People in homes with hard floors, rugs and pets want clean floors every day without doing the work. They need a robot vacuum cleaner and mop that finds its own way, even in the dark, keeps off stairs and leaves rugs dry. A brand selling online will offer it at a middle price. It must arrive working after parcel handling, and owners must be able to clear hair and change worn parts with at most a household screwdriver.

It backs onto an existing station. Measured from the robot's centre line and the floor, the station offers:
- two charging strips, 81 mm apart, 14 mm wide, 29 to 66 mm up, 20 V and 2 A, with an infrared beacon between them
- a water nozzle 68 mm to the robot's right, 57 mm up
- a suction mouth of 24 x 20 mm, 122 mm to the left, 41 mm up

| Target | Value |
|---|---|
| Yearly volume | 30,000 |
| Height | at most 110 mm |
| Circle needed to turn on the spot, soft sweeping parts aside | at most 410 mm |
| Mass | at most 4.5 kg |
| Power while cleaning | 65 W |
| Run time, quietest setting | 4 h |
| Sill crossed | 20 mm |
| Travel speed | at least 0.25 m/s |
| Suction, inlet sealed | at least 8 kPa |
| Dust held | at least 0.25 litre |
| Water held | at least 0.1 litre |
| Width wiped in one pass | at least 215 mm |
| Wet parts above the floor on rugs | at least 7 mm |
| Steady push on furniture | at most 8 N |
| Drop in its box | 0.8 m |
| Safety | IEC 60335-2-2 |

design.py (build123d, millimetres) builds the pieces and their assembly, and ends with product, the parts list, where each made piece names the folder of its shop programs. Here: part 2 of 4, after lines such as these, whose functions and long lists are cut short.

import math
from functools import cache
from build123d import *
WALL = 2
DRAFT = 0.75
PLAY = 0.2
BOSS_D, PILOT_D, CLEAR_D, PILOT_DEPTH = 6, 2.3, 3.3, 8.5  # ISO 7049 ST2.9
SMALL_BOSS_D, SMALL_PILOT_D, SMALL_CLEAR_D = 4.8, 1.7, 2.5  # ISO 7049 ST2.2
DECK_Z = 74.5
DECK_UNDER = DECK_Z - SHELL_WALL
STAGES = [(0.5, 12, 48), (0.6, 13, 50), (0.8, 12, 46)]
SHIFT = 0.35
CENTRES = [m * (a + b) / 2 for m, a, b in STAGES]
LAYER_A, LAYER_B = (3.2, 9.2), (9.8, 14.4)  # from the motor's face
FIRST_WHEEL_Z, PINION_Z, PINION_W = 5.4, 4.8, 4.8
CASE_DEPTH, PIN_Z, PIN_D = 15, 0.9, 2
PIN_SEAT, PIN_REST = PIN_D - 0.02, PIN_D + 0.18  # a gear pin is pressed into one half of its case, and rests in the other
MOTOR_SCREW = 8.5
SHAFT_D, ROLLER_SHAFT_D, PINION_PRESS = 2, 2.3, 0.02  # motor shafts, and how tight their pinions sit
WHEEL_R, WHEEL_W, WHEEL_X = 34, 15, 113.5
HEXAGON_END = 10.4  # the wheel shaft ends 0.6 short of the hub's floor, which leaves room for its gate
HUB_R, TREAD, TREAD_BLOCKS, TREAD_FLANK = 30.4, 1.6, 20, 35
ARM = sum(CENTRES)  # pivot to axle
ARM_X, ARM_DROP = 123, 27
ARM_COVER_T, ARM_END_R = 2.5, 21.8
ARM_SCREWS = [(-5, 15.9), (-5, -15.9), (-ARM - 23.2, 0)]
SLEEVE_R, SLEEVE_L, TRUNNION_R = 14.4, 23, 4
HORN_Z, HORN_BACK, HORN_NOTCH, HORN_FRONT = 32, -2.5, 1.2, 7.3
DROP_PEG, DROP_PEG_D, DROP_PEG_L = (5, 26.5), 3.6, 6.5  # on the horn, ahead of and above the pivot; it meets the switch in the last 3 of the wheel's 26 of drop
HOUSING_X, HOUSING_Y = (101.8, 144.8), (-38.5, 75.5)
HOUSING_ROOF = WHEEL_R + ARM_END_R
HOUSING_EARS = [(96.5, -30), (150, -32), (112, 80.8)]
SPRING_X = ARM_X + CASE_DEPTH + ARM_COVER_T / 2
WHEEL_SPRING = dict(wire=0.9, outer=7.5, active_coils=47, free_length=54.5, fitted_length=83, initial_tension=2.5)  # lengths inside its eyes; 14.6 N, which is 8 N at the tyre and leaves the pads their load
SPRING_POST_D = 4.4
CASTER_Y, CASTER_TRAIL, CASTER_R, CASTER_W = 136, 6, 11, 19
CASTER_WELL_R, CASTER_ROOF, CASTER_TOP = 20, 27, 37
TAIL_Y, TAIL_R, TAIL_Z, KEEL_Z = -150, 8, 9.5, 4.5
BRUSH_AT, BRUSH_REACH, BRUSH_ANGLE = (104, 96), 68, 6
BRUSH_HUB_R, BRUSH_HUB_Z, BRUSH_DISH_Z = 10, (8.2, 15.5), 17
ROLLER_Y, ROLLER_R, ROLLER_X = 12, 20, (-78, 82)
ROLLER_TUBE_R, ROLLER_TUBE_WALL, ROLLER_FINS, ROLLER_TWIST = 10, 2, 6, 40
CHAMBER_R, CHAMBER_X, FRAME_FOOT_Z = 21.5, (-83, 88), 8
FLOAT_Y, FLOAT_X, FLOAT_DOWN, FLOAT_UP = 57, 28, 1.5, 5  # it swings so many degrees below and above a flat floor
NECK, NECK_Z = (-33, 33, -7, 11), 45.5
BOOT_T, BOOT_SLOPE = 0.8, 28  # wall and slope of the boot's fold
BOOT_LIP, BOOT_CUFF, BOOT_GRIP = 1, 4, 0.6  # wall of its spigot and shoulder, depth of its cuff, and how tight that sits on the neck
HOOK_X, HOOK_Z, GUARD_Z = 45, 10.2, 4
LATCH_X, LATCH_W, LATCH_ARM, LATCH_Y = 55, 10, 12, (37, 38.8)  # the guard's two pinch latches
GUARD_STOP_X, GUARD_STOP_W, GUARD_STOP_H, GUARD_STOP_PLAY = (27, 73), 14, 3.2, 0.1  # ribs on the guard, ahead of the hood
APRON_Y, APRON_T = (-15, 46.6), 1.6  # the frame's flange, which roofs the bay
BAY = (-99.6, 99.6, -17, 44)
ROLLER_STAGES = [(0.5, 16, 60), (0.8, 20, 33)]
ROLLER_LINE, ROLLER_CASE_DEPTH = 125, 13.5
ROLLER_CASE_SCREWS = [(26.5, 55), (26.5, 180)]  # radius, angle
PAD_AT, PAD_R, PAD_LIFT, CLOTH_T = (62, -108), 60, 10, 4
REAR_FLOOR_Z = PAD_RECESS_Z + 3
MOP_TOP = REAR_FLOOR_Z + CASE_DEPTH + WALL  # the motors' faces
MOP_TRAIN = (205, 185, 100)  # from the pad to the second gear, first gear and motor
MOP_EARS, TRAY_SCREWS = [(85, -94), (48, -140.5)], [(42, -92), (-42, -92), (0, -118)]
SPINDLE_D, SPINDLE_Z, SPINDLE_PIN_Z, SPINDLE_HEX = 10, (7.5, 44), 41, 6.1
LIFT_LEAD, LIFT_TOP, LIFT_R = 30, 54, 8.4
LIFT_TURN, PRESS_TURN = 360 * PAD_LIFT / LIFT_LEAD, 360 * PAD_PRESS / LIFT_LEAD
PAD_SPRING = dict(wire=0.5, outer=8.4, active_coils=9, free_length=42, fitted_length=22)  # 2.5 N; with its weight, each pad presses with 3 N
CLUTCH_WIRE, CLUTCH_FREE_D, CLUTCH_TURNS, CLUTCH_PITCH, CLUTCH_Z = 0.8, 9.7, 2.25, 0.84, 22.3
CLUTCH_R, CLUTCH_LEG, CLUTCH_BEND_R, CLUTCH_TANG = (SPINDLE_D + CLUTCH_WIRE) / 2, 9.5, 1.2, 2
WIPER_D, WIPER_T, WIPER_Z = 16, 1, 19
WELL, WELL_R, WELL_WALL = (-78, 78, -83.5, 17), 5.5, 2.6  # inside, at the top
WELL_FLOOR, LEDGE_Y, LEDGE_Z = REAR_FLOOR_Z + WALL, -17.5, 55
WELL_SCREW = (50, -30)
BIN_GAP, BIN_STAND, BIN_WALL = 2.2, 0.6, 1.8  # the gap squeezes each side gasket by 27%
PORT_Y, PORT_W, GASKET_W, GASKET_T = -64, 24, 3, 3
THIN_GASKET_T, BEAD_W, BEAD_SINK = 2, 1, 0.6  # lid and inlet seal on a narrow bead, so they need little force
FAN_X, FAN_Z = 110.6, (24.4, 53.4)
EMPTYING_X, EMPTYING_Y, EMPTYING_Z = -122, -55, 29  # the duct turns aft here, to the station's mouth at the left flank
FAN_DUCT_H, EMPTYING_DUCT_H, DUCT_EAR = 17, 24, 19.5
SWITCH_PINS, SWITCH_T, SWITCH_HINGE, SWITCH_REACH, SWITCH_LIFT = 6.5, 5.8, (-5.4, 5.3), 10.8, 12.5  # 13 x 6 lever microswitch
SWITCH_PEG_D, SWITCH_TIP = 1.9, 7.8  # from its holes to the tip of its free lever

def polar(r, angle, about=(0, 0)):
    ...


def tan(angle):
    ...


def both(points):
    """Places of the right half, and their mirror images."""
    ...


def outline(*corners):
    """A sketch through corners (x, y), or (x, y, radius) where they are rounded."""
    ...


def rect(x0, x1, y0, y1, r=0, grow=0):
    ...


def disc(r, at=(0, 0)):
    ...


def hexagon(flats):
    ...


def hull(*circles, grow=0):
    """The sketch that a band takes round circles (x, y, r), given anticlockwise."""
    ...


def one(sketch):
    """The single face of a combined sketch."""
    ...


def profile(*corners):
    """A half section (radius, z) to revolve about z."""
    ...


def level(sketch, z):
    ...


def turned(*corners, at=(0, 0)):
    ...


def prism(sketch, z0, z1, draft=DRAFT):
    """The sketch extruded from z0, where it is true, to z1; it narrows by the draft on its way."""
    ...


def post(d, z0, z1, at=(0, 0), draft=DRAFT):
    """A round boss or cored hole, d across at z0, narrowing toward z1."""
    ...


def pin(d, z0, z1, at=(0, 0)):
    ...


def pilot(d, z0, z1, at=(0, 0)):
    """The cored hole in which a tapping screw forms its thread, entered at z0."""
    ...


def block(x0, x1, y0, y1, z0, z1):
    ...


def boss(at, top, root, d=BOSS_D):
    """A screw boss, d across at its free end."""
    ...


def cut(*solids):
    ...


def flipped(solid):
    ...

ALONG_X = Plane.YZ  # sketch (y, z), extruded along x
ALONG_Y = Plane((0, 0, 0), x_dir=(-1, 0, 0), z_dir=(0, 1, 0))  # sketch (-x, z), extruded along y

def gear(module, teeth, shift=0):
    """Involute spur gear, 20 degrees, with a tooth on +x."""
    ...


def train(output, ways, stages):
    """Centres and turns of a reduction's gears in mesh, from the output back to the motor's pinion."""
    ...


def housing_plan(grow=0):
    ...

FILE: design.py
# ---------------------------------------------------------------- gears that wheels and pads share
# Their z is measured from the motor's face.

def teeth(sketch, z0, z1):
    extrude(level(sketch, z0), amount=z1 - z0, dir=(0, 0, 1))


def web_pocket(r0, r1, z0, z1):
    """Cores a wheel out between hub and rim, from its face z0 to its web z1."""
    return turned((r0, z0), (r1, z0), (r1 - 0.15, z1), (r0 + 0.15, z1))


def make_motor_pinion():
    module, count, _ = STAGES[0]
    with BuildPart() as pinion:
        teeth(gear(module, count, SHIFT), 0, PINION_W)
        cut(pin(SHAFT_D, -1, 10))
    return pinion.part


FIRST_GEAR_GATE, SECOND_GEAR_GATE = (6.2, 0), (7.5, 0)  # pips in the webs, clear of the thrust faces


def make_first_gear():
    (m0, _, wheel), (m1, pinion, _) = STAGES[:2]
    with BuildPart() as first:
        teeth(gear(m0, wheel, -SHIFT), FIRST_WHEEL_Z, LAYER_A[1])
        teeth(gear(m1, pinion, SHIFT), LAYER_A[1], LAYER_B[1])
        cut(web_pocket(2.8, 9.6, FIRST_WHEEL_Z, FIRST_WHEEL_Z + 1.9), pin(PIN_D + 0.12, 0, 20))
        add(boss(FIRST_GEAR_GATE, FIRST_WHEEL_Z, FIRST_WHEEL_Z + 2.5, 2.6))
    return first.part


def make_second_gear():
    (m1, _, wheel), (m2, pinion, _) = STAGES[1:]
    with BuildPart() as second:
        teeth(gear(m2, pinion, SHIFT), LAYER_A[0], LAYER_B[0])
        teeth(gear(m1, wheel, -SHIFT), LAYER_B[0], LAYER_B[1] - 0.6)
        add(pin(6, LAYER_B[0], LAYER_B[1]))
        cut(web_pocket(3, 12.2, LAYER_B[1] - 0.6, LAYER_B[0] + 2), pin(PIN_D + 0.12, 0, 20))
        add(boss(SECOND_GEAR_GATE, LAYER_B[1], LAYER_B[0] + 1, 2.6))
    return second.part


def make_wheel_gear():
    """Output gear and wheel shaft in one."""
    module, _, count = STAGES[2]
    with BuildPart() as out:
        teeth(gear(module, count, -SHIFT), *LAYER_A)
        cut(web_pocket(4.6, 15, LAYER_A[1], LAYER_A[0] + 2.6))
        revolve(profile((0, -3), (5.02, -3), (5.02, WALL), (6.2, WALL), (6.2, LAYER_A[0]), (4.6, LAYER_A[0]), (4.5, LAYER_B[1]), (3.5, LAYER_B[1]), (3.5, 16.9), (3.2, 17.2), (0, 17.2)), Axis.Z)  # seat of a 6800 bearing
        add(prism(hexagon(8), -3, -HEXAGON_END, 0.5))
        cut(post(4.6, 17.2, -0.5), pin(PILOT_D, -12, -2.3))
    return out.part


# ---------------------------------------------------------------- drive wheels
# The arm's origin is the motor's face on the pivot; the axle lies at -x, and z points outboard.

def arm_plan(grow=0):
    return hull((-0.6, -MOTOR_SCREW, 5.5), (0, 0, 5.9), (-0.6, MOTOR_SCREW, 5.5), (-ARM, 0, ARM_END_R), grow=grow)


def arm_outline():
    return one(arm_plan() + [disc(3, p) for p in ARM_SCREWS])


ARM_PINS = [(-CENTRES[0], 0), (-CENTRES[0] - CENTRES[1], 0)]


def gear_bosses(pins):
    """What the two compound gears stand on, on the motor's side."""
    return [boss(pins[0], FIRST_WHEEL_Z - PLAY, 1, 4.6), boss(pins[1], LAYER_A[0] - PLAY, 1, 5.4)]


def bearing_seat(at=(0, 0)):
    """Takes a 6800 bearing, 19 across, with its shoulder and lead-in."""
    return turned((0, -5), (8.3, -5), (8.2, -3), (9.46, -3), (9.46, -0.2), (9.62, WALL - 0.3), (9.9, WALL), (0, WALL), at=at)


def motor_holes(boss_d, pitch, d, at=(0, 0), angle=90):
    return [pin(boss_d + 0.1, -1, WALL + 0.5, at)] + [pin(d, -1, WALL + 0.5, polar(pitch, angle + a, at)) for a in (0, 180)]


@cache
def make_wheel_gearcase():
    with BuildPart() as case:
        add(prism(arm_outline(), 0, CASE_DEPTH))
        add(turned((0, WALL), (SLEEVE_R + 0.17, WALL), (SLEEVE_R + 0.2, 0), (SLEEVE_R - 0.04, -SLEEVE_L), (0, -SLEEVE_L)))  # motor sleeve, which is the inner pivot
        add(post(23.6, 0, -4.5, (-ARM, 0)))
        cut(prism(arm_plan(-1.8) - [disc(2.6, p) for p in ARM_SCREWS], CASE_DEPTH, WALL), post(25.1, -SLEEVE_L, 0, draft=0.6))
        add(gear_bosses(ARM_PINS))
        cut(bearing_seat((-ARM, 0)))
        cut(*motor_holes(6.4, MOTOR_SCREW, 3.2), *[pin(PIN_SEAT, PIN_Z, 10, p) for p in ARM_PINS], *[pilot(SMALL_PILOT_D, CASE_DEPTH, WALL + 3, p) for p in ARM_SCREWS])
    return case.part


@cache
def make_right_arm_cover():
    z0, z1 = CASE_DEPTH, CASE_DEPTH + ARM_COVER_T
    horn = outline((HORN_BACK, 0), (5.8, 0), (5.8, 13), (HORN_FRONT, DROP_PEG[1] - 2), (HORN_FRONT, DROP_PEG[1] + 2.4, 1.5), (HORN_NOTCH, HORN_Z - 0.8, 0.5), (HORN_NOTCH, HORN_Z + 0.8, 0.5), (2.8, HORN_Z + 1.6), (2.8, HORN_Z + 3.2, 0.8), (HORN_BACK, HORN_Z + 3.2, 0.8))
    with BuildPart() as cover:
        extrude(level(one(arm_outline() + horn), z0), amount=ARM_COVER_T, dir=(0, 0, 1))  # the horn takes the spring and is the lower stop
        add(post(DROP_PEG_D, z0, z0 - DROP_PEG_L, DROP_PEG))
        add(prism(arm_plan(-1.9) - arm_plan(-2.9) - [disc(3.2, p) for p in ARM_SCREWS] & rect(-ARM - 15, -ARM + 15, 0, 30), z0, z0 - 1.2, 0))
        add(prism(arm_plan(-1.9) - arm_plan(-2.9) & rect(-ARM - 15, -ARM + 15, -30, 0), z0, z0 - 1.2, 0))
        add([pin(5.4, LAYER_B[1] + PLAY, z1 + 0.9, p) for p in ARM_PINS] + [pin(10, LAYER_B[1] + PLAY, z0, (-ARM, 0))])
        revolve(profile((0, z1), (5.5, z1), (5.5, z1 + 2.1), (TRUNNION_R, z1 + 2.1), (TRUNNION_R, z1 + 5), (0, z1 + 5)), Axis.Z)  # outer pivot
        cut(post(4.6, z0, z1 + 3.2), pin(7.2, 10, 20, (-ARM, 0)), *[pin(PIN_REST - 0.04, 10, z1 - 0.4, p) for p in ARM_PINS], *[pin(SMALL_CLEAR_D, 10, 20, p) for p in ARM_SCREWS])
    return cover.part


def make_left_arm_cover():
    with BuildPart() as cover:
        add(make_right_arm_cover())
        mirror(about=Plane.YZ, mode=Mode.REPLACE)
    return cover.part


def drop_switch_at():
    """On the housing's roof; with the wheel right down, the horn's peg presses its lever in by 1.5."""
    ahead, up = DROP_PEG
    peg = ARM + polar(ahead, ARM_DROP)[0] - polar(up, ARM_DROP)[1] - DROP_PEG_D / 2
    return SPRING_X - 10.75, peg + 1.5 - SWITCH_TIP, HOUSING_ROOF + WALL


def spring_post_y():
    """The post's rear face, on which the spring's rear eye bears; the front eye lies in the horn's notch."""
    return ARM + HORN_NOTCH - WHEEL_SPRING["fitted_length"]


def housing_body(inset=0):
    low = prism(housing_plan(-inset), WHEEL_R - inset, HOUSING_ROOF + WALL - inset)
    arch = outline((HOUSING_Y[0] + inset + 0.05, WHEEL_R - inset), (-HOUSING_Y[0] - inset, WHEEL_R - inset), (-HOUSING_Y[0] - inset - 0.6, DECK_UNDER - 0.5 - inset, 24 - inset), (HOUSING_Y[0] + inset + 0.6, DECK_UNDER - 0.5 - inset, 24 - inset))
    return low + (prism(rect(HOUSING_X[0], ARM_X + 1.8, HOUSING_Y[0], 50, 4 - inset, -inset), WHEEL_R - inset, 80) & (ALONG_X * prism(arch, 90, 140, 0)))


@cache
def make_right_wheel_housing():
    roof = HOUSING_ROOF + WALL
    sx, sy, sz = drop_switch_at()
    stop = ARM + HORN_BACK / math.cos(math.radians(ARM_DROP)) - (roof - WHEEL_R) * tan(ARM_DROP)
    with BuildPart() as housing:
        add(housing_body())
        middle = (sum(HOUSING_X) / 2, sum(HOUSING_Y) / 2)
        for x, y in HOUSING_EARS:
            root = (x, y - 6) if y > HOUSING_Y[1] else (x + math.copysign(6, middle[0] - x), y)
            extrude(level(hull((x, y, 3.6), (*root, 3.8)), WHEEL_R), amount=WALL, dir=(0, 0, 1))
        cut(housing_body(WALL))
        y = spring_post_y() + SPRING_POST_D / 2
        add(post(SPRING_POST_D, roof - 1, WHEEL_R + HORN_Z + 4, (SPRING_X, y)))  # the spring's rear eye goes over this post
        add(ALONG_X * prism(outline((y - 10, roof - 0.5), (y + 12, roof - 0.5), (y + 2.5, roof + 2.8), (y - 2.5, roof + 2.8)), SPRING_X - 0.8, SPRING_X + 0.8, 0))  # and its gusset
        add([pin(SWITCH_PEG_D, roof - 1, roof + 5, (sx + s * SWITCH_PINS / 2, sy)) for s in (1, -1)])
        cut(block(SPRING_X - 1.8, SPRING_X + 1.8, stop, ARM + HORN_FRONT + 0.5, HOUSING_ROOF - 0.01, roof + 1))
        cut(block(SPRING_X - 2 - DROP_PEG_L, SPRING_X, ARM + DROP_PEG[0] - 2.3, ARM + HORN_FRONT + 0.5, HOUSING_ROOF - 0.01, roof + 1))  # lets the peg through
        cut(ALONG_X * pin(2 * SLEEVE_R + 0.3, HOUSING_X[0] - 2, HOUSING_X[0] + 4, (ARM, WHEEL_R)), ALONG_X * pin(2 * TRUNNION_R + 0.3, HOUSING_X[1] - 4, HOUSING_X[1] + 2, (ARM, WHEEL_R)))
        cut(*[pin(CLEAR_D, 30, 40, p) for p in HOUSING_EARS])
    return housing.part


def make_left_wheel_housing():
    with BuildPart() as housing:
        add(make_right_wheel_housing())
        mirror(about=Plane.YZ, mode=Mode.REPLACE)
    return housing.part


def make_wheel_hub():
    """About its axle, with the tread's middle at z = 0 and the gearcase toward +z."""
    half, seat = WHEEL_W / 2, ARM_X - WHEEL_X
    with BuildPart() as hub:
        revolve(profile((0, -half), (HUB_R - 0.15, -half), (HUB_R, half), (HUB_R - 2.6, half), (HUB_R - 2.8, 2.8 - half, 1), (6.7, 2.8 - half, 1), (6.4, seat - 3), (0, seat - 3)), Axis.Z)
        with PolarLocations(0, 6):
            add(prism(rect(6, HUB_R - 1, -0.9, 0.9), 1 - half, 2, 0.6))
        cut(prism(hexagon(8.06), seat - 3, seat - 11, 0.5), post(7.4, -half, seat - 13), pin(CLEAR_D, -10, 10))
    return hub.part


def make_tyre():
    half, r = WHEEL_W / 2, WHEEL_R - TREAD
    rows = [(-half, -3.9, 0), (-2.9, 2.9, 0.5), (3.9, half, 0)]
    foot, crown = 3 + (TREAD + 1) * tan(TREAD_FLANK), 3 - tan(TREAD_FLANK)  # the blocks' sloping flanks let four slides draw them
    tooth = disc(WHEEL_R) & outline((r - 1, -foot), (WHEEL_R + 1, -crown), (WHEEL_R + 1, crown), (r - 1, foot))
    with BuildPart() as tyre:
        revolve(profile((HUB_R - 0.15, -half), (r, -half), (r, half), (HUB_R, half)), Axis.Z)
        for z0, z1, stagger in rows:
            lug = prism(tooth, z0, z1, 0)
            add([Rot(0, 0, 360 * (k + stagger) / TREAD_BLOCKS) * lug for k in range(TREAD_BLOCKS)])
    return tyre.part


def make_spring(sizes):
    """The room that a coil spring takes as fitted."""
    with BuildPart() as spring:
        with BuildSketch():
            Circle(sizes["outer"] / 2)
            Circle(sizes["outer"] / 2 - sizes["wire"], mode=Mode.SUBTRACT)
        extrude(amount=sizes["fitted_length"])
    return spring.part


def make_wheel_spring():
    return make_spring(WHEEL_SPRING)


# ---------------------------------------------------------------- caster

def axle_seats(axle):
    """Keyholes through two cheeks at (y, z), open below: the axle snaps past a throat of 2.8, and a slit lets the prong behind it give."""
    y, z = axle
    throat = outline((y - 1.4, z), (y - 1.4, z - 2.2), (y - 2, z - 5), (y + 2, z - 5), (y + 1.4, z - 2.2), (y + 1.4, z))
    slit = hull((y - 0.85, z + 0.2, 0.45), (y - 0.85, z + 8, 0.45))
    return [ALONG_X * pin(3.1, -13, 13, axle), *[ALONG_X * prism(plan, -13, 13, 0) for plan in (throat, slit)]]


def make_caster_fork():
    """About the swivel axis, on the floor."""
    top, x = CASTER_ROOF - 0.8, CASTER_W / 2 + 0.4
    r = CASTER_WELL_R - 0.8
    with BuildPart() as fork:
        revolve(profile((0, top), (r - 0.2, top, 2), (r, 13), (r - 1.8, 13), (r - 2, top - WALL), (0, top - WALL)), Axis.Z)
        cheek = outline((-CASTER_TRAIL - 8, top - 1), (-CASTER_TRAIL - 4, CASTER_R - 4.5, 3), (-CASTER_TRAIL + 4, CASTER_R - 4.5, 3), (13, top - 1))
        web = prism(rect(x, x + 2.2, -20, 20), 5, top - 1, -0.5) & (ALONG_X * prism(cheek, 0, 20, 0))
        add([web, flipped(web)])
        cut(pin(4.9, 20, 30), *axle_seats((-CASTER_TRAIL, CASTER_R)))
    return fork.part


def make_caster_wheel():
    half = CASTER_W / 2
    with BuildPart() as wheel:
        with BuildSketch(Plane.XZ):
            with BuildLine():
                ThreePointArc((CASTER_R - 3, -half), (CASTER_R, 0), (CASTER_R - 3, half))
                Polyline((CASTER_R - 3, half), (1.6, half), (1.48, 3), (1.48, -3), (1.6, -half), (CASTER_R - 3, -half))  # its middle grips the axle
            make_face()
        revolve(axis=Axis.Z)
        cut(*[turned((3.3, s * half), (6.8, s * half), (6.6, s), (3.5, s)) for s in (1, -1)])
    return wheel.part


def make_tail_roller():
    half = CASTER_W / 2
    with BuildPart() as roller:
        with BuildSketch(Plane.XZ):
            with BuildLine():
                ThreePointArc((TAIL_R - 2, -half), (TAIL_R, 0), (TAIL_R - 2, half))
                Polyline((TAIL_R - 2, half), (1.6, half), (1.48, 3), (1.48, -3), (1.6, -half), (TAIL_R - 2, -half))
            make_face()
        revolve(axis=Axis.Z)
        cut(*[turned((3.1, s * half), (4.9, s * half), (4.75, s), (3.25, s)) for s in (1, -1)])
    return roller.part


def make_caster_stem():
    """Its head's bearing face is at z = 0; the groove takes a DIN 6799 clip."""
    groove = CASTER_TOP + PLAY - (CASTER_ROOF - 0.8 - WALL)
    with BuildPart() as stem:
        revolve(profile((0, -1.5), (4.2, -1.5, 0.4), (4.2, 0), (2.5, 0), (2.5, groove), (2, groove), (2, groove + 0.75), (2.5, groove + 0.75), (2.5, groove + 2), (2.1, groove + 2.4), (0, groove + 2.4)), Axis.Z)
    return stem.part


# ---------------------------------------------------------------- side brushes

def make_bristle_tuft():
    with BuildPart() as tuft:
        path = outline((23, 8.4), (36.5, 1.3, 20), (BRUSH_REACH, 1.3), (BRUSH_REACH, 0), (36.2, 0, 21), (22.4, 7.25))
        extrude(Plane.XZ * path, amount=1.8, both=True)
    return tuft.part


def make_side_brush():
    z0, z1 = BRUSH_HUB_Z
    r = BRUSH_HUB_R
    with BuildPart() as brush:
        revolve(profile((2.5, z0), (r - 1.5, z0, 2.5), (r, 13), (r - 0.1, z1), (r - 1.8, z1), (r - 2.6, z0 + 2.4), (4.7, z0 + 2.4), (4.6, z1), (0, z1), (0, z0 + 1.9), (2.4, z0 + 1.9)), Axis.Z)
        arm = outline((r - 1, 14.4), (16, 13.9, 9), (29.4, 6.1), (27.9, 3.3), (19.5, 8.3), (15, 11.6, 5), (r - 1, 12))
        with PolarLocations(0, 3):
            add(Solid.extrude(Plane.XZ.offset(-2.7) * arm, (0, -5.4, 0)))
        with PolarLocations(0, 3):
            add(make_bristle_tuft(), mode=Mode.SUBTRACT)
        cut(prism(hexagon(5.56), z1, z1 - 3.7, 0.5), pin(SMALL_CLEAR_D, 0, 20))
    return brush.part


# ---------------------------------------------------------------- pads

def mop_train(side=1):
    """Output, second gear, first gear and motor in the gears' own frame, which looks down."""
    return train((side * PAD_AT[0], -PAD_AT[1]), [-a if side > 0 else 180 + a for a in MOP_TRAIN], STAGES)

def mop_places(k):
    """Seen from above: 0 the pads, 1 the second gears, 2 the first gears, 3 the motors."""
    x, y = mop_train()[k][0]
    return both([(x, -y)])


def mop_plan(grow=0):
    (right, left), (second_right, second_left) = mop_places(0), mop_places(1)
    return hull((*right, ARM_END_R), (*left, ARM_END_R), (*second_left, 18.4), (*second_right, 18.4), grow=grow)


def mop_ears():
    return [hull((x, y, 3.8), (*polar(6, math.degrees(math.atan2(-110 - y, math.copysign(52, x) - x)), (x, y)), 4)) for x, y in both(MOP_EARS)]


def make_mop_tray():
    rim, floor = MOP_TOP - WALL, REAR_FLOOR_Z + WALL
    with BuildPart() as tray:
        add(prism(mop_plan(), rim, REAR_FLOOR_Z))
        add([prism(ear, rim, rim - WALL, 0) for ear in mop_ears()])
        cut(prism(mop_plan(-1.8), rim, floor))
        add([pin(5.4, floor, MOP_TOP - LAYER_B[1] - PLAY, p) for p in mop_places(1) + mop_places(2)] + [pin(15.4, floor, MOP_TOP - LAYER_B[1] - PLAY, p) for p in mop_places(0)])
        add([boss(p, rim, floor, SMALL_BOSS_D) for p in TRAY_SCREWS])
        cut(*[pilot(SMALL_PILOT_D, rim, floor + 1, p) for p in TRAY_SCREWS])
        cut(*[pin(PIN_REST, 20, 30, p) for p in mop_places(1) + mop_places(2)], *[pin(13.2, 20, 30, p) for p in mop_places(0)], *[pin(CLEAR_D, 30, 45, p) for p in both(MOP_EARS)])
    return tray.part


CAP_TOP = SPINDLE_Z[1] + PAD_SPRING["fitted_length"] + WALL


def make_mop_lid():
    rim = MOP_TOP - WALL
    with BuildPart() as lid:
        extrude(level(one(mop_plan() + mop_ears()), rim), amount=WALL, dir=(0, 0, 1))
        add([prism(mop_plan(-1.9) - mop_plan(-3) & rect(-38, 38, y0, y1), rim, rim - 1.2, 0) for y0, y1 in ((-160, -110), (-100, -60))])
        add([post(2 * LIFT_R + 6, MOP_TOP, CAP_TOP + PLAY + WALL, p) for p in mop_places(0)])  # towers over the lift sleeves
        add([boss(p, MOP_TOP - FIRST_WHEEL_Z + PLAY, rim + 1, 4.6) for p in mop_places(2)] + [boss(p, MOP_TOP - LAYER_A[0] + PLAY, rim + 1, 5.4) for p in mop_places(1)])
        cut(*[post(2 * LIFT_R + 2.2, rim, CAP_TOP + PLAY, p) for p in mop_places(0)], *[pin(4.2, 60, 75, p) for p in mop_places(0)])
        cut(*[pin(PIN_SEAT, 30, MOP_TOP - PIN_Z, p) for p in mop_places(1) + mop_places(2)], *[pin(CLEAR_D, 30, 45, p) for p in both(MOP_EARS)], *[pin(SMALL_CLEAR_D, 30, 45, p) for p in TRAY_SCREWS])
        cut(*[Pos(0, 0, rim) * h for p in mop_places(3) for h in motor_holes(6.4, MOTOR_SCREW, 3.2, p, 0)])
    return lid.part


def ramp(rise, height):
    """All that lies over a helicoid, which passes the cross pin's axis at the given rise."""
    lead_in = PRESS_TURN + 25
    turn = lead_in + LIFT_TURN + 25
    start = SPINDLE_PIN_Z + rise - LIFT_LEAD * lead_in / 360
    rails = [Edge.make_helix(LIFT_LEAD, LIFT_LEAD * turn / 360, r, (0, 0, start)) for r in (4, 10)]
    return Rot(0, 0, -lead_in) * Solid.extrude(Face.make_surface_from_curves(*rails), (0, 0, height))


def lift_gap(grow=0):
    """The sector that the cross pin sweeps; its two flanks are the stops."""
    r, half = PIN_D / 2 + grow, (PRESS_TURN + LIFT_TURN) / 2
    middle = LIFT_TURN - half
    apex = polar(r / math.sin(math.radians(half)), middle + 180)
    return outline(apex, polar(14, -PRESS_TURN, apex), polar(16, middle, apex), polar(14, LIFT_TURN, apex))


def lift_tube():
    return turned((SPINDLE_D / 2 + 0.1, MOP_TOP - LAYER_A[0]), (LIFT_R, MOP_TOP - LAYER_A[0]), (LIFT_R - 0.17, LIFT_TOP), (SPINDLE_D / 2 + 0.27, LIFT_TOP))


@cache
def make_right_lift_gear():
    """Output gear of a pad drive; its sleeve has two helical ramps, open above so that the pad floats on its spring."""
    module, _, count = STAGES[2]
    top, under, shoulder = MOP_TOP - LAYER_A[0], MOP_TOP - LAYER_A[1], MOP_TOP - LAYER_B[1]
    with BuildPart() as out:
        teeth(gear(module, count, -SHIFT), under, top)
        add(turned((0, REAR_FLOOR_Z + 0.2), (6.5, REAR_FLOOR_Z + 0.2), (6.5, shoulder), (7.15, shoulder), (7.25, under), (0, under)))
        cut(web_pocket(7.25, 15, under, top - 2.6), turned((0, 20), (SPINDLE_D / 2 + 0.27, 20), (SPINDLE_D / 2 + 0.1, top), (0, top)))
        add(lift_tube())
        slot = ramp(-1.4, 20) & prism(lift_gap(), SPINDLE_PIN_Z, 62, -0.5).fuse(prism(lift_gap(), SPINDLE_PIN_Z, 30, 0))
        cut(slot, Rot(0, 0, 180) * slot)
    return out.part


LIFT_MIDDLE = (LIFT_TURN - PRESS_TURN) / 2


def make_lift_cap():
    """Closes the sleeve; two short keys locate it, and its roof is the spring's seat."""
    r, foot = SPINDLE_D / 2, LIFT_TOP - 1.4
    with BuildPart() as cap:
        revolve(profile((r + 0.4, LIFT_TOP), (LIFT_R - 0.17, LIFT_TOP), (LIFT_R - 0.4, CAP_TOP), (2, CAP_TOP), (2, CAP_TOP + 2.2), (0, CAP_TOP + 2.2), (0, CAP_TOP - WALL), (r + 0.2, CAP_TOP - WALL)), Axis.Z)
        key = turned((r + 0.45, foot), (LIFT_R - 0.22, foot), (LIFT_R - 0.17, LIFT_TOP), (r + 0.4, LIFT_TOP)) & (Rot(0, 0, -LIFT_MIDDLE) * prism(lift_gap(0.05), LIFT_TOP, foot, 0.5))
        add([key, Rot(0, 0, 180) * key])
    return cap.part


def make_left_lift_gear():
    with BuildPart() as out:
        add(make_right_lift_gear())
        mirror(about=Plane.XZ, mode=Mode.REPLACE)
    return out.part


@cache
def make_right_clutch_spring():
    """About the pad's axis, as fitted; its leg ends in a tang that stands in the chassis."""
    drop = CLUTCH_TURNS * CLUTCH_PITCH
    coil = Rot(0, 0, -360 * CLUTCH_TURNS) * Edge.make_helix(CLUTCH_PITCH, drop, CLUTCH_R, (0, 0, CLUTCH_Z - drop))
    along = coil % 1
    down = Vector(1, 0, 0).cross(along) * -1
    knee = coil @ 1 + along * (CLUTCH_LEG - CLUTCH_BEND_R)
    heel = knee + (along + down) * CLUTCH_BEND_R
    with BuildPart() as spring:
        with BuildLine():
            add(coil)
            Line(coil @ 1, knee)
            TangentArc(knee, heel, tangent=along)
            Line(heel, heel + down * CLUTCH_TANG)
        with BuildSketch(Plane(coil @ 0, z_dir=coil % 0)):
            Circle(CLUTCH_WIRE / 2)
        sweep()
    return spring.part


def make_left_clutch_spring():
    with BuildPart() as spring:
        add(make_right_clutch_spring())
        mirror(about=Plane.YZ, mode=Mode.REPLACE)
    return spring.part


def make_spindle_wiper():
    """Greased felt, which keeps splashes and grit from the clutch."""
    with BuildPart() as wiper:
        with BuildSketch():
            Circle(WIPER_D / 2)
            Circle(SPINDLE_D / 2 - 0.1, mode=Mode.SUBTRACT)
        extrude(amount=WIPER_T)
    return wiper.part


SOCKET_DEPTH, SOCKET_HEX_DEPTH, SOCKET_D = 14, 8.5, 6.1


def make_pad_spindle():
    """Its lower end is at z = 0."""
    length, r = SPINDLE_Z[1] - SPINDLE_Z[0], SPINDLE_D / 2
    with BuildPart() as spindle:
        Cylinder(r, length, align=(Align.CENTER, Align.CENTER, Align.MIN))
        chamfer(spindle.edges().filter_by(GeomType.CIRCLE), 0.4)
        cut(pin(SOCKET_D, 0, SOCKET_DEPTH), prism(hexagon(SPINDLE_HEX), 0, SOCKET_HEX_DEPTH, 0), ALONG_X * pin(PIN_D, -r, r, (0, SPINDLE_PIN_Z - SPINDLE_Z[0])))
    return spindle.part


def make_pad_spring():
    return make_spring(PAD_SPRING)


STEM_TOP = SPINDLE_Z[0] + SOCKET_DEPTH - 3


def make_pad_disc():
    z, hub = CLOTH_T + 1, SPINDLE_Z[0]
    with BuildPart() as pad:
        revolve(profile((15, z), (PAD_R - 2, z), (PAD_R - 2, z + 1.2), (PAD_R - 4, z + 2.2), (38, z + 2.2), (15, hub), (0, hub), (0, hub - 2.8), (10, hub - 2.8)), Axis.Z)
        add([prism(hexagon(SPINDLE_HEX - 0.12), hub, hub + SOCKET_HEX_DEPTH - 0.5, 0.5), pin(5.7, hub + 7, STEM_TOP)])
        cut(pin(4.05, STEM_TOP - 2, STEM_TOP + 1), post(2.4, hub - 2.8, STEM_TOP - 3.5))
        with PolarLocations(0, 8):  # water passes these slots to the cloth
            add(prism(rect(34, 42, -9, 9, 3), 0, 12, 0), mode=Mode.SUBTRACT)
    return pad.part


def make_hook_tape():
    with BuildPart() as tape:
        with BuildSketch():
            Circle(PAD_R - 4)
            Circle(44, mode=Mode.SUBTRACT)
        extrude(amount=1)
    return tape.part


def make_mop_cloth():
    with BuildPart() as cloth:
        with BuildSketch():
            Circle(PAD_R)
            Circle(15, mode=Mode.SUBTRACT)
        extrude(amount=CLOTH_T)
    return cloth.part


# ---------------------------------------------------------------- roller
# The frame and guard have the robot's origin; the end cap and the roller's own pieces lie along z, which is the robot's x.

def arch(r, foot, lean=DRAFT):
    """Section of the roller's hood: a half circle on legs that lean out by the draft."""
    y, z, out = ROLLER_Y, ROLLER_R, (ROLLER_R - foot) * tan(lean)
    edges = [Edge.make_three_point_arc((y + r, z), (y, z + r), (y - r, z))]
    corners = [(y - r, z), (y - r - out, foot), (y + r + out, foot), (y + r, z)]
    return Face(Wire(edges + [Edge.make_line(a, b) for a, b in zip(corners, corners[1:])]))


def frame_screws():
    """Where the gearcase is screwed to the frame's left end, as (y, z)."""
    return [polar(r, 180 - a, (ROLLER_Y, ROLLER_R)) for r, a in ROLLER_CASE_SCREWS]


def roller_room():
    """All that the frame's core forms: chamber, neck and the end cap's pocket."""
    x0, x1 = CHAMBER_X
    chamber = (ALONG_X * prism(arch(CHAMBER_R, 0), x0 - 5, x1 + 5, 0)) & prism(rect(x0 - 20, x1, -40, 60), 50, 0, -DRAFT)
    return [chamber, prism(rect(*NECK, 3), NECK_Z, ROLLER_R + 5, -DRAFT), prism(rect(x1 - 2, x1 + 9, ROLLER_Y - 6, ROLLER_Y + 6), ROLLER_R + 6, 0, -DRAFT)]


STOP_PIP_Z = LEDGE_Z - WALL - (FLOAT_Y - ROLLER_Y) * math.sin(math.radians(FLOAT_UP))
HOOD_BACK = ROLLER_Y - CHAMBER_R - WALL - 0.2


def over_ledges():
    """The mould reaches the hooks' ledges through these notches in the apron."""
    section = outline((HOOD_BACK, ROLLER_R), (HOOD_BACK - 0.15, HOOK_Z), (APRON_Y[0] - 1, HOOK_Z), (APRON_Y[0] - 1.5, ROLLER_R))
    return [(ALONG_X * prism(section, x - 6, x + 6, 0)) & prism(rect(x - 4.6, x + 4.6, -30, 0), HOOK_Z, ROLLER_R, -3) for x, in both([(HOOK_X,)])]


@cache
def make_roller_frame():
    (x0, x1), z = CHAMBER_X, ROLLER_R
    with BuildPart() as frame:
        ends = prism(rect(x0 - 20, x1 + 3, -40, 60), z, 60) + prism(rect(x0 - 20, x1 + 3, -40, 60), z, 0)
        add((ALONG_X * prism(arch(CHAMBER_R + WALL + 0.2, FRAME_FOOT_Z, -DRAFT), x0, x1 + 5, 0)) & ends)
        pocket = rect(x1, x1 + 9, ROLLER_Y - 6, ROLLER_Y + 6, 1, WALL + 0.3)
        add([prism(pocket, z, z + 8), prism(pocket, z, FRAME_FOOT_Z), prism(rect(*NECK, 5, WALL), NECK_Z, z + 4, -DRAFT) - block(-50, 50, -40, 60, 0, z + 4.01)])
        # arms, with the pins that the frame floats on
        for side in (1, -1):
            reach = outline((ROLLER_Y + CHAMBER_R, z - 3), (FLOAT_Y + 3.5, z - 3, 2), (FLOAT_Y + 3.5, z + 3.2, 2), (ROLLER_Y + 14, z + 15), (ROLLER_Y + 14, z))
            web = rect(side * (FLOAT_X + 2.6), side * (FLOAT_X + 5.6), 0, 70)
            add((ALONG_X * prism(reach, -70, 70, 0)) & (prism(web, z, 50) + prism(web, z, 0)))
            add(ALONG_X * pin(6, side * (FLOAT_X + 4), side * (FLOAT_X + 11), (FLOAT_Y, z)))
        # apron over the bay's kerb, with windows for the guard's latches; ledges for its hooks, upper stop, bosses for the gearcase
        apron = rect(x0 - 5, x1 - 3, *APRON_Y) + rect(0, BAY[1] - 0.8, APRON_Y[0], BAY[3] - 0.6)
        add(prism(apron, z, z - APRON_T, 2) & block(x0, 110, -40, 60, 0, 60))
        window = outline((LATCH_Y[0] - 1, z), (LATCH_Y[1] + PLAY, z), (LATCH_Y[1] + 1, z - APRON_T), (LATCH_Y[0] - 1, z - APRON_T))
        cut(*[ALONG_X * prism(window, x - LATCH_W / 2 - 0.3, x + LATCH_W / 2 + 0.3, 0) for x, in both([(LATCH_X,)])], *over_ledges())
        y = HOOD_BACK
        ledge = outline((y + 1, z), (y, z), (y - 0.15, HOOK_Z), (y - 1.3, HOOK_Z), (y - 1.25, HOOK_Z - 1), (y + 0.1, FRAME_FOOT_Z), (y + 1, FRAME_FOOT_Z))
        add([ALONG_X * prism(ledge, x - 4.6, x + 4.6, 0) for x, in both([(HOOK_X,)])])
        add(boss((60, ROLLER_Y), STOP_PIP_Z, z + CHAMBER_R, 3.4))
        (y0, z0), (y1, z1) = frame_screws()
        add([ALONG_X * pin(BOSS_D, x0, x0 + 10, p) for p in frame_screws()] + [prism(rect(x0 - 1, x0 + 10, y0 - 3, y0 + 3), z0, z0 - 9, -DRAFT) & block(x0, 0, -40, 60, 0, 60)])
        cut(*roller_room(), *[ALONG_X * pin(PILOT_D, x0, x0 + PILOT_DEPTH, p) for p in frame_screws()])
    return frame.part


def make_pivot_cap():
    """Its origin is on the pin's axis, which runs along x."""
    with BuildPart() as cap:
        extrude(hull((0, -7, 2.4), (0, 7, 2.4)), amount=WALL, dir=(0, 0, 1))
        add((ALONG_X * pin(9.6, -3, 3)) & prism(rect(-2.4, 2.4, -7, 7), 0, 6))
        cut(ALONG_X * pin(6.3, -3, 3), *[pin(SMALL_CLEAR_D, -1, 3, (0, y)) for y in (-7, 7)])
    return cap.part


def make_roller_guard():
    """It hooks on at the rear and swings shut; 2 N on each front latch, from the finger scoops, frees it."""
    (x0, x1), z, top = CHAMBER_X, ROLLER_R, FRAME_FOOT_Z
    half, back, (y0, y1) = CHAMBER_R + WALL + 1.2, HOOD_BACK - 3.3, LATCH_Y
    with BuildPart() as guard:
        section = outline((back + 0.1, GUARD_Z), (ROLLER_Y + half + 1.6, GUARD_Z), (ROLLER_Y + half + 4.6, top), (back, top))
        add((ALONG_X * prism(section, -100, 100, 0)) & prism(rect(x0 + 0.3, x1 + 10.5, -30, 60), top, 0, 1))
        cut(*guard_hollows())
        cut(prism(rect(ROLLER_X[0] - 1, ROLLER_X[1] + 1, ROLLER_Y - 15.5, ROLLER_Y + 15.5, 2), 0, 10, 0))  # mouth
        # a post that fills the frame's pocket behind the end cap, and so keeps the roller in its drive
        keeper = rect(x1 + 3.15, x1 + 8.9, ROLLER_Y - 3.5, ROLLER_Y + 3.5) - rect(x1 + 5.2, x1 + 10, ROLLER_Y - 1.7, ROLLER_Y + 1.7)
        add(prism(keeper, top, z + 2, 0.5))
        hook = outline((back, top), (back + 1.7, top), (back + 1.7, HOOK_Z + 0.1), (back + 2.9, HOOK_Z + 0.1), (back + 2.85, HOOK_Z + 1), (back + 2, HOOK_Z + 2), (back + 0.1, HOOK_Z + 2))
        latch = outline((y0 + 0.05, GUARD_Z), (y1 - 0.15, GUARD_Z), (y1, z + 0.1), (y1 + 0.75, z + 0.1), (y1 + 0.74, z + 0.5), (y1 - 0.5, z + 2.8), (y0 + 0.25, z + 2.8), (y0, top))
        for s in (1, -1):
            add((ALONG_X * prism(hook, -70, 70, 0)) & prism(rect(s * HOOK_X - 5, s * HOOK_X + 5, -30, 60), top, 30))
            root, end = s * (LATCH_X - LATCH_W / 2 - LATCH_ARM), s * (LATCH_X + LATCH_W / 2)
            cut(prism(rect(root, end + s * 3, y0 - 1.3, 60), top, 0, -1))
            add((ALONG_X * prism(latch, -70, 70, 0)) & (prism(rect(root - s, end, 0, 60), top, 0) + prism(rect(end - s * LATCH_W, end, 0, 60), top, 30, 0.5)))
        cut(*guard_windows())
        # stops, with a lead-in, that bear on the hood's front: a sill can't push the guard back off its hooks and latches
        y, tip = ROLLER_Y + CHAMBER_R + WALL + 0.2 - (z - top) * tan(DRAFT) + GUARD_STOP_PLAY, top + GUARD_STOP_H
        stop = outline((y, top), (y + 0.03, tip - 1.2), (y + 0.8, tip), (y + WALL - 0.1, tip), (y + WALL, top))
        add([(ALONG_X * prism(stop, -100, 100, 0)) & prism(rect(x - GUARD_STOP_W / 2, x + GUARD_STOP_W / 2, 0, 60), top, 30) for x, in both([(x,) for x in GUARD_STOP_X])])
    return guard.part


def guard_hollows():
    x0, x1 = CHAMBER_X
    plans = [rect(x0 + 2, x1 - 3.5, ROLLER_Y - CHAMBER_R, ROLLER_Y + CHAMBER_R, 1)] + [rect(x1 - 1.5, x1 + 8.5, ROLLER_Y + s * 8, ROLLER_Y + s * 22, 1) for s in (1, -1)]
    return [prism(plan, FRAME_FOOT_Z, GUARD_Z + 1.8, 1) for plan in plans]


def guard_windows():
    """The mould reaches the hooks' lips and the latches' barbs through these."""
    y, y1 = HOOD_BACK - 1.6, LATCH_Y[1]
    lip = outline((y - 0.2, 0), (y, HOOK_Z + 0.1), (y + 1.8, HOOK_Z + 0.1), (y + 2.1, 0))
    barb = outline((y1 - 0.15, GUARD_Z), (y1, ROLLER_R + 0.1), (y1 + 3, ROLLER_R + 0.1), (y1 + 4, GUARD_Z))
    return [ALONG_X * prism(section, s * x - 5.2, s * x + 5.2, 0) for section, x in ((lip, HOOK_X), (barb, LATCH_X)) for s in (1, -1)]


def make_guard_blade():
    with BuildPart() as blade:
        extrude(rect(ROLLER_X[0], ROLLER_X[1], -2.5, 2.5, 0.5), amount=3, dir=(0, 0, 1))
    return blade.part


TUBE_X = (ROLLER_X[0] + 2, ROLLER_X[1] - 2)


def make_roller_tube():
    with BuildPart() as tube:
        with BuildSketch(Plane.XY.offset(TUBE_X[0])):
            Circle(ROLLER_TUBE_R)
            Circle(ROLLER_TUBE_R - ROLLER_TUBE_WALL, mode=Mode.SUBTRACT)
        extrude(amount=TUBE_X[1] - TUBE_X[0])
    return tube.part


def make_roller_fins():
    """A rubber skin with chevron fins, which lead the dirt to the middle."""
    middle, half = sum(TUBE_X) / 2, (TUBE_X[1] - TUBE_X[0]) / 2 - 3
    section = one(disc(ROLLER_TUBE_R + 1.5) + [Rot(0, 0, 360 * k / ROLLER_FINS) * outline((5, -1), (ROLLER_R - 0.05, -0.65), (ROLLER_R - 0.05, 0.65), (5, 1)) for k in range(ROLLER_FINS)])
    with BuildPart() as fins:
        add(Solid.extrude_linear_with_rotation(level(section, middle), (0, 0, middle), (0, 0, half), ROLLER_TWIST))
        mirror(about=Plane.XY.offset(middle))
        cut(pin(2 * ROLLER_TUBE_R, -100, 100))
    return fins.part


def roller_plug():
    """Flange at z = 0 to 2, spigot below it."""
    r = ROLLER_TUBE_R - ROLLER_TUBE_WALL - 0.12
    return turned((0, WALL), (14, WALL), (14, 0), (r, 0), (r, -7), (r - 0.5, -8), (r - 1.8, -8), (r - 2, 0), (0, 0))


def make_roller_drive_end():
    with BuildPart() as end:
        add(roller_plug())
        add(prism(rect(-2.45, 2.45, -2.45, 2.45, 0.5), WALL, WALL + 5.4, 0.5))
        cut(pin(2, -1, WALL + 4))
    return end.part


IDLE_SHOULDER, IDLE_BARB, IDLE_SLIT = WALL + 0.8, WALL + 6.5, 1.2


def make_roller_idle_end():
    """Its pin is slit, and its two barbs keep the end cap on until a pull of 15 N."""
    z0, z1 = IDLE_SHOULDER, IDLE_BARB
    with BuildPart() as end:
        add(roller_plug())
        revolve(profile((0, WALL), (4, WALL), (4, z0), (2.5, z0), (2.5, z1 + 0.9), (2.1, z1 + 1.8), (0, z1 + 1.8)), Axis.Z)
        add(turned((0, z1 - 0.8), (2.5, z1 - 0.8), (2.95, z1), (2.1, z1 + 1.8), (0, z1 + 1.8)) & block(-1.4, 1.4, -4, 4, z0, 20))
        cut(pin(2.6, z0, 20), block(-3, 3, -IDLE_SLIT / 2, IDLE_SLIT / 2, z0, 20))
    return end.part


def make_roller_end_cap():
    """The idle bearing, about the roller's axis; y is up."""
    drop = FRAME_FOOT_Z - ROLLER_R
    with BuildPart() as cap:
        shape = outline((-5.9, drop), (5.9, drop), (5.9, 6, 1), (-5.9, 6, 1))
        add(prism(shape, 0, 8, 0.5))
        cut(turned((0, 0), (3, 0), (2.6, 0.4), (2.6, 4.6), (3.4, 4.6), (3.5, 8), (0, 8)), prism(rect(-4, 4, drop + 1.8, -4.8, 0.5), 0, 6.2))
    return cap.part


def roller_train():
    """Drive gear, idler and motor, in the gearcase's frame: the roller's axis on the frame's end, z outboard."""
    return train((0, 0), [ROLLER_LINE] * 2, ROLLER_STAGES)


def roller_case_plan(grow=0):
    (out, _), (idler, _), (motor, _) = roller_train()
    return one(hull((*out, 16.4), (*idler, 18), grow=grow) + hull((*idler, 18), (*motor, 13.2), grow=grow))


def roller_case_screws():
    return [polar(r, a) for r, a in ROLLER_CASE_SCREWS]


def roller_case_outline():
    a, b = roller_case_screws()
    return one(roller_case_plan() + [hull((*a, 3.4), (*polar(14, ROLLER_CASE_SCREWS[0][1] + 12), 2.2)), hull((*b, 3.4), (*polar(6, 130, b), 3.4))])


def roller_cover_screw():
    return polar(13.6, ROLLER_LINE, roller_train()[2][0])


@cache
def make_roller_gearcase():
    idler, motor = roller_train()[1][0], roller_train()[2][0]
    a, b = roller_case_screws()
    with BuildPart() as case:
        add(prism(roller_case_outline() + disc(2.8, roller_cover_screw()), 0, ROLLER_CASE_DEPTH))
        extrude(disc(CHAMBER_R + WALL) & rect(-30, 30, FRAME_FOOT_Z - ROLLER_R, 30), amount=WALL, dir=(0, 0, 1))  # closes the roller's chamber
        add(post(23.4, 0, -4.2))
        cut(prism(roller_case_plan(-1.9) - [disc(3.3, a), disc(3.3, b), disc(2.7, roller_cover_screw())], ROLLER_CASE_DEPTH, WALL))
        add(pin(5.4, 1, 2.4, idler))
        cut(bearing_seat())
        cut(*motor_holes(10, 8, 2.8, motor, ROLLER_LINE + 90), pin(PIN_SEAT, -1, 5, idler), *[post(CLEAR_D + 0.2, ROLLER_CASE_DEPTH, -1, p, 0.6) for p in (a, b)], pilot(SMALL_PILOT_D, ROLLER_CASE_DEPTH, WALL + 3, roller_cover_screw()))
    return case.part


def make_roller_gear_cover():
    idler, z = roller_train()[1][0], ROLLER_CASE_DEPTH
    with BuildPart() as cover:
        extrude(level(one(roller_case_outline() + disc(2.8, roller_cover_screw())), z), amount=WALL, dir=(0, 0, 1))
        add([pin(5.4, z - 1.3, z, idler), pin(9, z - 1.3, z)])
        cut(pin(PIN_REST - 0.04, 10, z + 1, idler), pin(5.2, 10, z + 1), *[pin(CLEAR_D, 10, 20, p) for p in roller_case_screws()], pin(SMALL_CLEAR_D, 10, 20, roller_cover_screw()))
    return cover.part


def make_roller_pinion():
    module, count, _ = ROLLER_STAGES[0]
    with BuildPart() as pinion:
        teeth(gear(module, count), 0, PINION_W)
        cut(pin(ROLLER_SHAFT_D - PINION_PRESS, -1, 10))
    return pinion.part


def make_roller_idler():
    (m0, _, wheel), (m1, pinion, _) = ROLLER_STAGES
    with BuildPart() as idler:
        teeth(gear(m1, pinion), 2.6, 8.2)
        teeth(gear(m0, wheel), 8.2, 12)
        cut(web_pocket(2.8, 12.6, 12, 10.2), web_pocket(2.7, 5.2, 2.6, 8.2), pin(PIN_D + 0.12, 0, 20))
    return idler.part


def make_roller_gear():
    module, _, count = ROLLER_STAGES[1]
    with BuildPart() as out:
        teeth(gear(module, count), 2.8, 7.6)
        cut(web_pocket(3.6, 10, 7.6, 5.2))
        revolve(profile((0, -4.4), (4.7, -4.4), (5.02, -4), (5.02, WALL), (6.2, WALL), (6.2, 2.8), (3.6, 2.8), (3.5, 12), (2.5, 12), (2.5, 14), (0, 14)), Axis.Z)
        cut(prism(rect(-2.6, 2.6, -2.6, 2.6, 0.3), -4.4, 1.5, 0.5), post(2.6, 14, 3.5))  # socket for the roller's square end
    return out.part


BOOT_TOP, BOOT_BORE = LEDGE_Z - WALL, WALL - BOOT_GRIP
BOOT_CREST_Z = (NECK_Z + BOOT_LIP + BOOT_TOP - BOOT_T - (BOOT_BORE - BOOT_T) * tan(BOOT_SLOPE)) / 2


def make_suction_boot():
    """A bellows of 40 Shore A, glued into the well from below. Its shoulder lies on the floating frame's neck, and its cuff is stretched round it"""
    t, bore, foot, shoulder, tip = BOOT_T, BOOT_BORE, NECK_Z - BOOT_CUFF, NECK_Z + BOOT_LIP, LEDGE_Z - PLAY
    crest, across = bore + (BOOT_CREST_Z - shoulder) / tan(BOOT_SLOPE), t / math.sin(math.radians(BOOT_SLOPE))
    # its section, as (outward from the neck's bore, z)
    outside = [(bore + across, foot), (bore + across, shoulder), (crest + across, BOOT_CREST_Z, 0.5 + t), (t + across - t / tan(BOOT_SLOPE), BOOT_TOP), (0, BOOT_TOP), (0, tip)]
    inside = [(-BOOT_LIP, tip), (-BOOT_LIP, BOOT_TOP - t), (t, BOOT_TOP - t), (crest, BOOT_CREST_Z, 0.5), (bore, shoulder), (0, shoulder), (0, NECK_Z), (bore, NECK_Z), (bore, foot)]
    with BuildPart() as boot:
        sweep(Pos(0, NECK[3]) * (ALONG_X * outline(*outside, *inside)), rect(*NECK, 3).outer_wire())
        cut(ALONG_X * pin(2 * (ROLLER_Y - HOOD_BACK) + PLAY, -50, 50, (ROLLER_Y, ROLLER_R)))  # the cuff straddles the hood
    return boot.part


# ---------------------------------------------------------------- bin, ducts and tank

def well_body(grow, lift, ledge=None):
    """The stepped shape of the bin's well: deep behind the roller, shallow over it."""
    z = LEDGE_Z + (lift if ledge is None else ledge)
    bulk = prism(rect(*WELL, WELL_R + grow, grow), DECK_Z, WELL_FLOOR + lift, 1)
    step = outline((LEDGE_Y + grow, z, 1.5), (40, z), (40, 0), (LEDGE_Y + grow - z * tan(1), 0))
    return bulk - (ALONG_X * prism(step, -100, 100, 0))


def end_wall_x(z, grow):
    """Where the leaning end wall of the well stands at a height, or that of a shape grown from it."""
    return WELL[1] + grow - (DECK_Z - z) * tan(1)


def port(duct_h, grow=0):
    """The well's opening to a duct, as (y, z) about its middle."""
    return rect(-PORT_W / 2, PORT_W / 2, GASKET_W - duct_h / 2, duct_h / 2 - GASKET_W, 2 + grow, grow)


FAN_PORT_Z, EMPTYING_PORT_Z = FAN_Z[1] + FAN_DUCT_H / 2, EMPTYING_Z + EMPTYING_DUCT_H / 2


def end_openings(to_fan, to_station, reach=90):
    """Two sketches, cut through the right and the left end wall."""
    return [ALONG_X * prism(Pos(y, z) * sketch, side * 70, side * reach, 0) for sketch, side, y, z in ((to_fan, 1, PORT_Y, FAN_PORT_Z), (to_station, -1, EMPTYING_Y, EMPTYING_PORT_Z))]


def well_openings(reach=90):
    return end_openings(port(FAN_DUCT_H), port(EMPTYING_DUCT_H), reach)


def bin_openings(reach=90):
    """The outlet lies behind the filter's partition, the emptying hole within its flap."""
    return end_openings(rect(-12, 12, -5.5, 5.5, 2), rect(-9.5, 9.5, -6.7, 5.3, 2), reach)


def make_bin_well():
    with BuildPart() as well:
        add(well_body(WELL_WALL, -WALL) & block(-90, 90, -100, 30, 0, DECK_UNDER))
        add([post(10.4, WELL_FLOOR - 1, WELL_FLOOR - 5, p) for p in both([WELL_SCREW])])
        cut(well_body(0, 0), *[post(6.6, WELL_FLOOR, WELL_FLOOR - 3, p) for p in both([WELL_SCREW])], *[pin(CLEAR_D, 10, 30, p) for p in both([WELL_SCREW])])
        # two ribs, with a lead-in, that the bin stands in
        room = [well_body(PLAY - BIN_GAP, BIN_STAND, BIN_GAP), prism(rect(-60, 60, WELL[2] + 0.6, LEDGE_Y - 0.7), 50, 46, 25)]
        add([(prism(rect(x - 0.8, x + 0.8, -90, 0), 50, WELL_FLOOR - 0.5, -0.5) & well_body(0.5, -0.5)).cut(*room) for x in (-30, 30)])
        cut(prism(rect(*NECK, 3), 50, 60, 0), *well_openings())
    return well.part


BIN_LID_T = 2.5
BIN_TOP, BIN_FLOOR, BIN_INSIDE = DECK_Z - BIN_LID_T, WELL_FLOOR + BIN_STAND + BIN_WALL, -BIN_GAP - BIN_WALL
BIN_RIM = BIN_TOP - THIN_GASKET_T + BEAD_SINK
BIN_SHOULDER = BIN_RIM - 0.8
CATCH_X, CATCH_W, CATCH_Z = 48, 14, BIN_TOP - 8
# The filter stands in two slots along the rear wall; clean air passes behind it, and round its right end to the outlet.
FILTER_W, FILTER_H, FILTER_T, FILTER_Y, SPONGE_T = 120, 41, 10, -70, 3  # y: its clean face
FILTER_Z = BIN_RIM - FILTER_H / 2
SLOT_X, PARTITION_Y = FILTER_W / 2 + 2.2, PORT_Y + PORT_W / 2 + 1.8


def bin_room():
    return well_body(BIN_INSIDE, BIN_STAND + BIN_WALL, BIN_GAP + BIN_WALL)


def at_catches(section, width):
    """A section (outward from the bin's wall, z), twice on the rear and twice on the front wall."""
    walls = ((-1, WELL[2] + BIN_GAP), (1, WELL[3] - BIN_GAP))
    return [ALONG_X * prism(outline(*[(y + way * u, z) for u, z in section]), x - width / 2, x + width / 2, 0) for way, y in walls for x in (CATCH_X, -CATCH_X)]


def make_dust_bin():
    """Holds 0.42 litres, 0.3 of them ahead of the filter."""
    front, x, foot = FILTER_Y + FILTER_T + SPONGE_T, SLOT_X, BIN_FLOOR - 0.5
    with BuildPart() as bin_:
        add(well_body(-BIN_GAP, BIN_STAND, BIN_GAP) & block(-90, 90, -100, 30, 0, BIN_SHOULDER))
        add(prism(rect(*WELL, WELL_R + BIN_INSIDE + BEAD_W, BIN_INSIDE + BEAD_W - 0.05), BIN_SHOULDER, BIN_RIM, 0))  # bead for the lid's gasket
        add(at_catches([(-1, BIN_SHOULDER), (0.7, BIN_SHOULDER), (0.62, CATCH_Z), (-1, CATCH_Z)], CATCH_W - 2))  # lugs for the lid's catches
        cut(bin_room())
        add(prism(rect(*NECK, 3.4, 0.4), LEDGE_Z + BIN_GAP + 1, LEDGE_Z + 8))  # chimney that keeps the dust from falling back
        add(prism(rect(*NECK, 3.6 + BEAD_W, 0.6 + BEAD_W) - rect(*NECK, 3.6, 0.6), LEDGE_Z + BIN_GAP, LEDGE_Z + THIN_GASKET_T - BEAD_SINK, 0))  # bead for the inlet's gasket: 6 N
        cut(prism(rect(*NECK, 2, -1), LEDGE_Z + 8, 50, -DRAFT))
        partitions = [rect(x, x + WALL, FILTER_Y - WALL, PARTITION_Y + WALL) + rect(x, 80, PARTITION_Y, PARTITION_Y + WALL), rect(-x, -x - WALL, -85, front + WALL)]
        ribs = [rect(s * (x - 4), s * (x + 1), y, y + WALL) for s in (1, -1) for y in (FILTER_Y - WALL, front)]
        walls = [prism(plan, foot, BIN_RIM, 0.5) for plan in partitions] + [prism(plan, foot, BIN_SHOULDER - 1, 0.5) for plan in ribs]
        add([wall & well_body(BIN_INSIDE + 0.5, BIN_STAND + 1) for wall in walls])
        cut(*bin_openings())
    return bin_.part


def lid_windows():
    """The mould reaches the catches' barbs through these."""
    return at_catches([(-0.7, DECK_Z + 1), (0.9, DECK_Z + 1), (0.8, CATCH_Z - 0.1), (-0.45, CATCH_Z - 0.1)], CATCH_W + 0.4)


def make_bin_lid():
    """Its gasket takes 30 N in all, a quarter at each catch."""
    end = WELL[1] - BIN_GAP
    with BuildPart() as lid:
        extrude(level(rect(*WELL, WELL_R - BIN_GAP, -BIN_GAP), BIN_TOP), amount=BIN_LID_T, dir=(0, 0, 1))
        tab = outline((end - 1, DECK_Z), (end + 1.6, DECK_Z), (end + 1.5, BIN_TOP - 6), (end + 0.7, BIN_TOP - 6), (end + 0.1, BIN_TOP - 4), (end + 0.05, BIN_TOP), (end - 1, BIN_TOP))
        tab = (ALONG_Y * prism(tab, -20, 20, 0)) & prism(rect(-90, 90, -8, 8), DECK_Z, 60)
        add([tab, flipped(tab)])  # locate it lengthwise
        # four catches; in the well they can't open, so the bin may be lifted by its lid
        add(at_catches([(-1, BIN_TOP), (1.95, BIN_TOP), (1.95, DECK_Z), (-1, DECK_Z)], CATCH_W + 6))
        add(at_catches([(0.8, BIN_TOP), (1.95, BIN_TOP), (1.75, CATCH_Z - 2.6), (0.95, CATCH_Z - 2.6), (0.05, CATCH_Z - 0.6), (0.05, CATCH_Z - 0.1), (0.8, CATCH_Z - 0.1)], CATCH_W))
        cut(*lid_windows())
        for y in (-46, -24):  # finger wells, with a grip between them
            add(prism(rect(-20, 20, y - 9, y + 9, 7), BIN_TOP, BIN_TOP - 9, 3))
            cut(prism(rect(-20, 20, y - 9, y + 9, 5.3, -1.7), DECK_Z, BIN_TOP - 7.3, 3))
    return lid.part


def make_filter_sponge():
    with BuildPart() as sponge:
        extrude(rect(-SLOT_X + 0.1, SLOT_X - 0.1, BIN_FLOOR - FILTER_Z, BIN_SHOULDER - FILTER_Z, 1), amount=SPONGE_T, dir=(0, 0, 1))
    return sponge.part


def make_gasket(outer, inner, thickness=GASKET_T):
    with BuildPart() as gasket:
        extrude(one(outer - inner), amount=thickness, dir=(0, 0, 1))
    return gasket.part

def make_fan_gasket():
    return make_gasket(port(FAN_DUCT_H, GASKET_W), port(FAN_DUCT_H))


def make_emptying_gasket():
    return make_gasket(port(EMPTYING_DUCT_H, GASKET_W), port(EMPTYING_DUCT_H))


def make_inlet_gasket():
    return make_gasket(rect(*NECK, 6, GASKET_W), rect(*NECK, 2, -1), THIN_GASKET_T)


def make_filter_gasket():
    """Runs under the filter and up both its ends; it widens upward as the slots do."""
    x, z = FILTER_W / 2, FILTER_H / 2
    low, high = x + GASKET_W, x + GASKET_W + FILTER_H * tan(0.5)
    foot, corner = -z - GASKET_W, 0.8
    return make_gasket(outline((-low, foot + corner), (corner - low, foot), (low - corner, foot), (low, foot + corner), (high, z), (-high, z)), rect(-x, x, -z, z + 1))


def make_lid_gasket():
    """Seals the bin's rim, and the top of the filter and its partitions."""
    edge = -BIN_GAP - 0.7
    x, y0, y1 = WELL[1] + edge - GASKET_W, WELL[2] - edge + GASKET_W, WELL[3] + edge - GASKET_W
    inner, outer, near, far = SLOT_X - 0.5, SLOT_X + 2.5, PARTITION_Y - 0.5, PARTITION_Y + 2.5
    clean = outline((-inner, y0), (x, y0), (x, near), (outer, near), (outer, FILTER_Y), (-inner, FILTER_Y))
    dirty = outline((-x, y0), (-outer, y0), (-outer, FILTER_Y + GASKET_W), (inner, FILTER_Y + GASKET_W), (inner, far), (x, far), (x, y1), (-x, y1))
    return make_gasket(rect(*WELL, WELL_R + edge, edge), [clean, dirty], THIN_GASKET_T)


def make_emptying_flap():
    """Glued along its top edge. The fan sucks it shut; the station's suction bends it out into the well's port."""
    with BuildPart() as flap:
        extrude(port(EMPTYING_DUCT_H, -0.7), amount=1.5, dir=(0, 0, 1))
    return flap.part


def before_duct(x, z):
    """All that lies before the mouth of a duct whose origin is at x, z; the mouth leans like the well."""
    mouth = [(end_wall_x(z + h, WELL_WALL + BIN_GAP) - x, h) for h in (-30, 60)]
    return Solid.extrude(Plane.XZ.offset(-50) * outline((-80, -30), *mouth, (-80, 60)), (0, -100, 0))


def duct_room(height, reach=12.5):
    return ALONG_X * prism(rect(-PORT_W / 2, PORT_W / 2, 1.8, height - 1.8, 1.5), -30, reach)
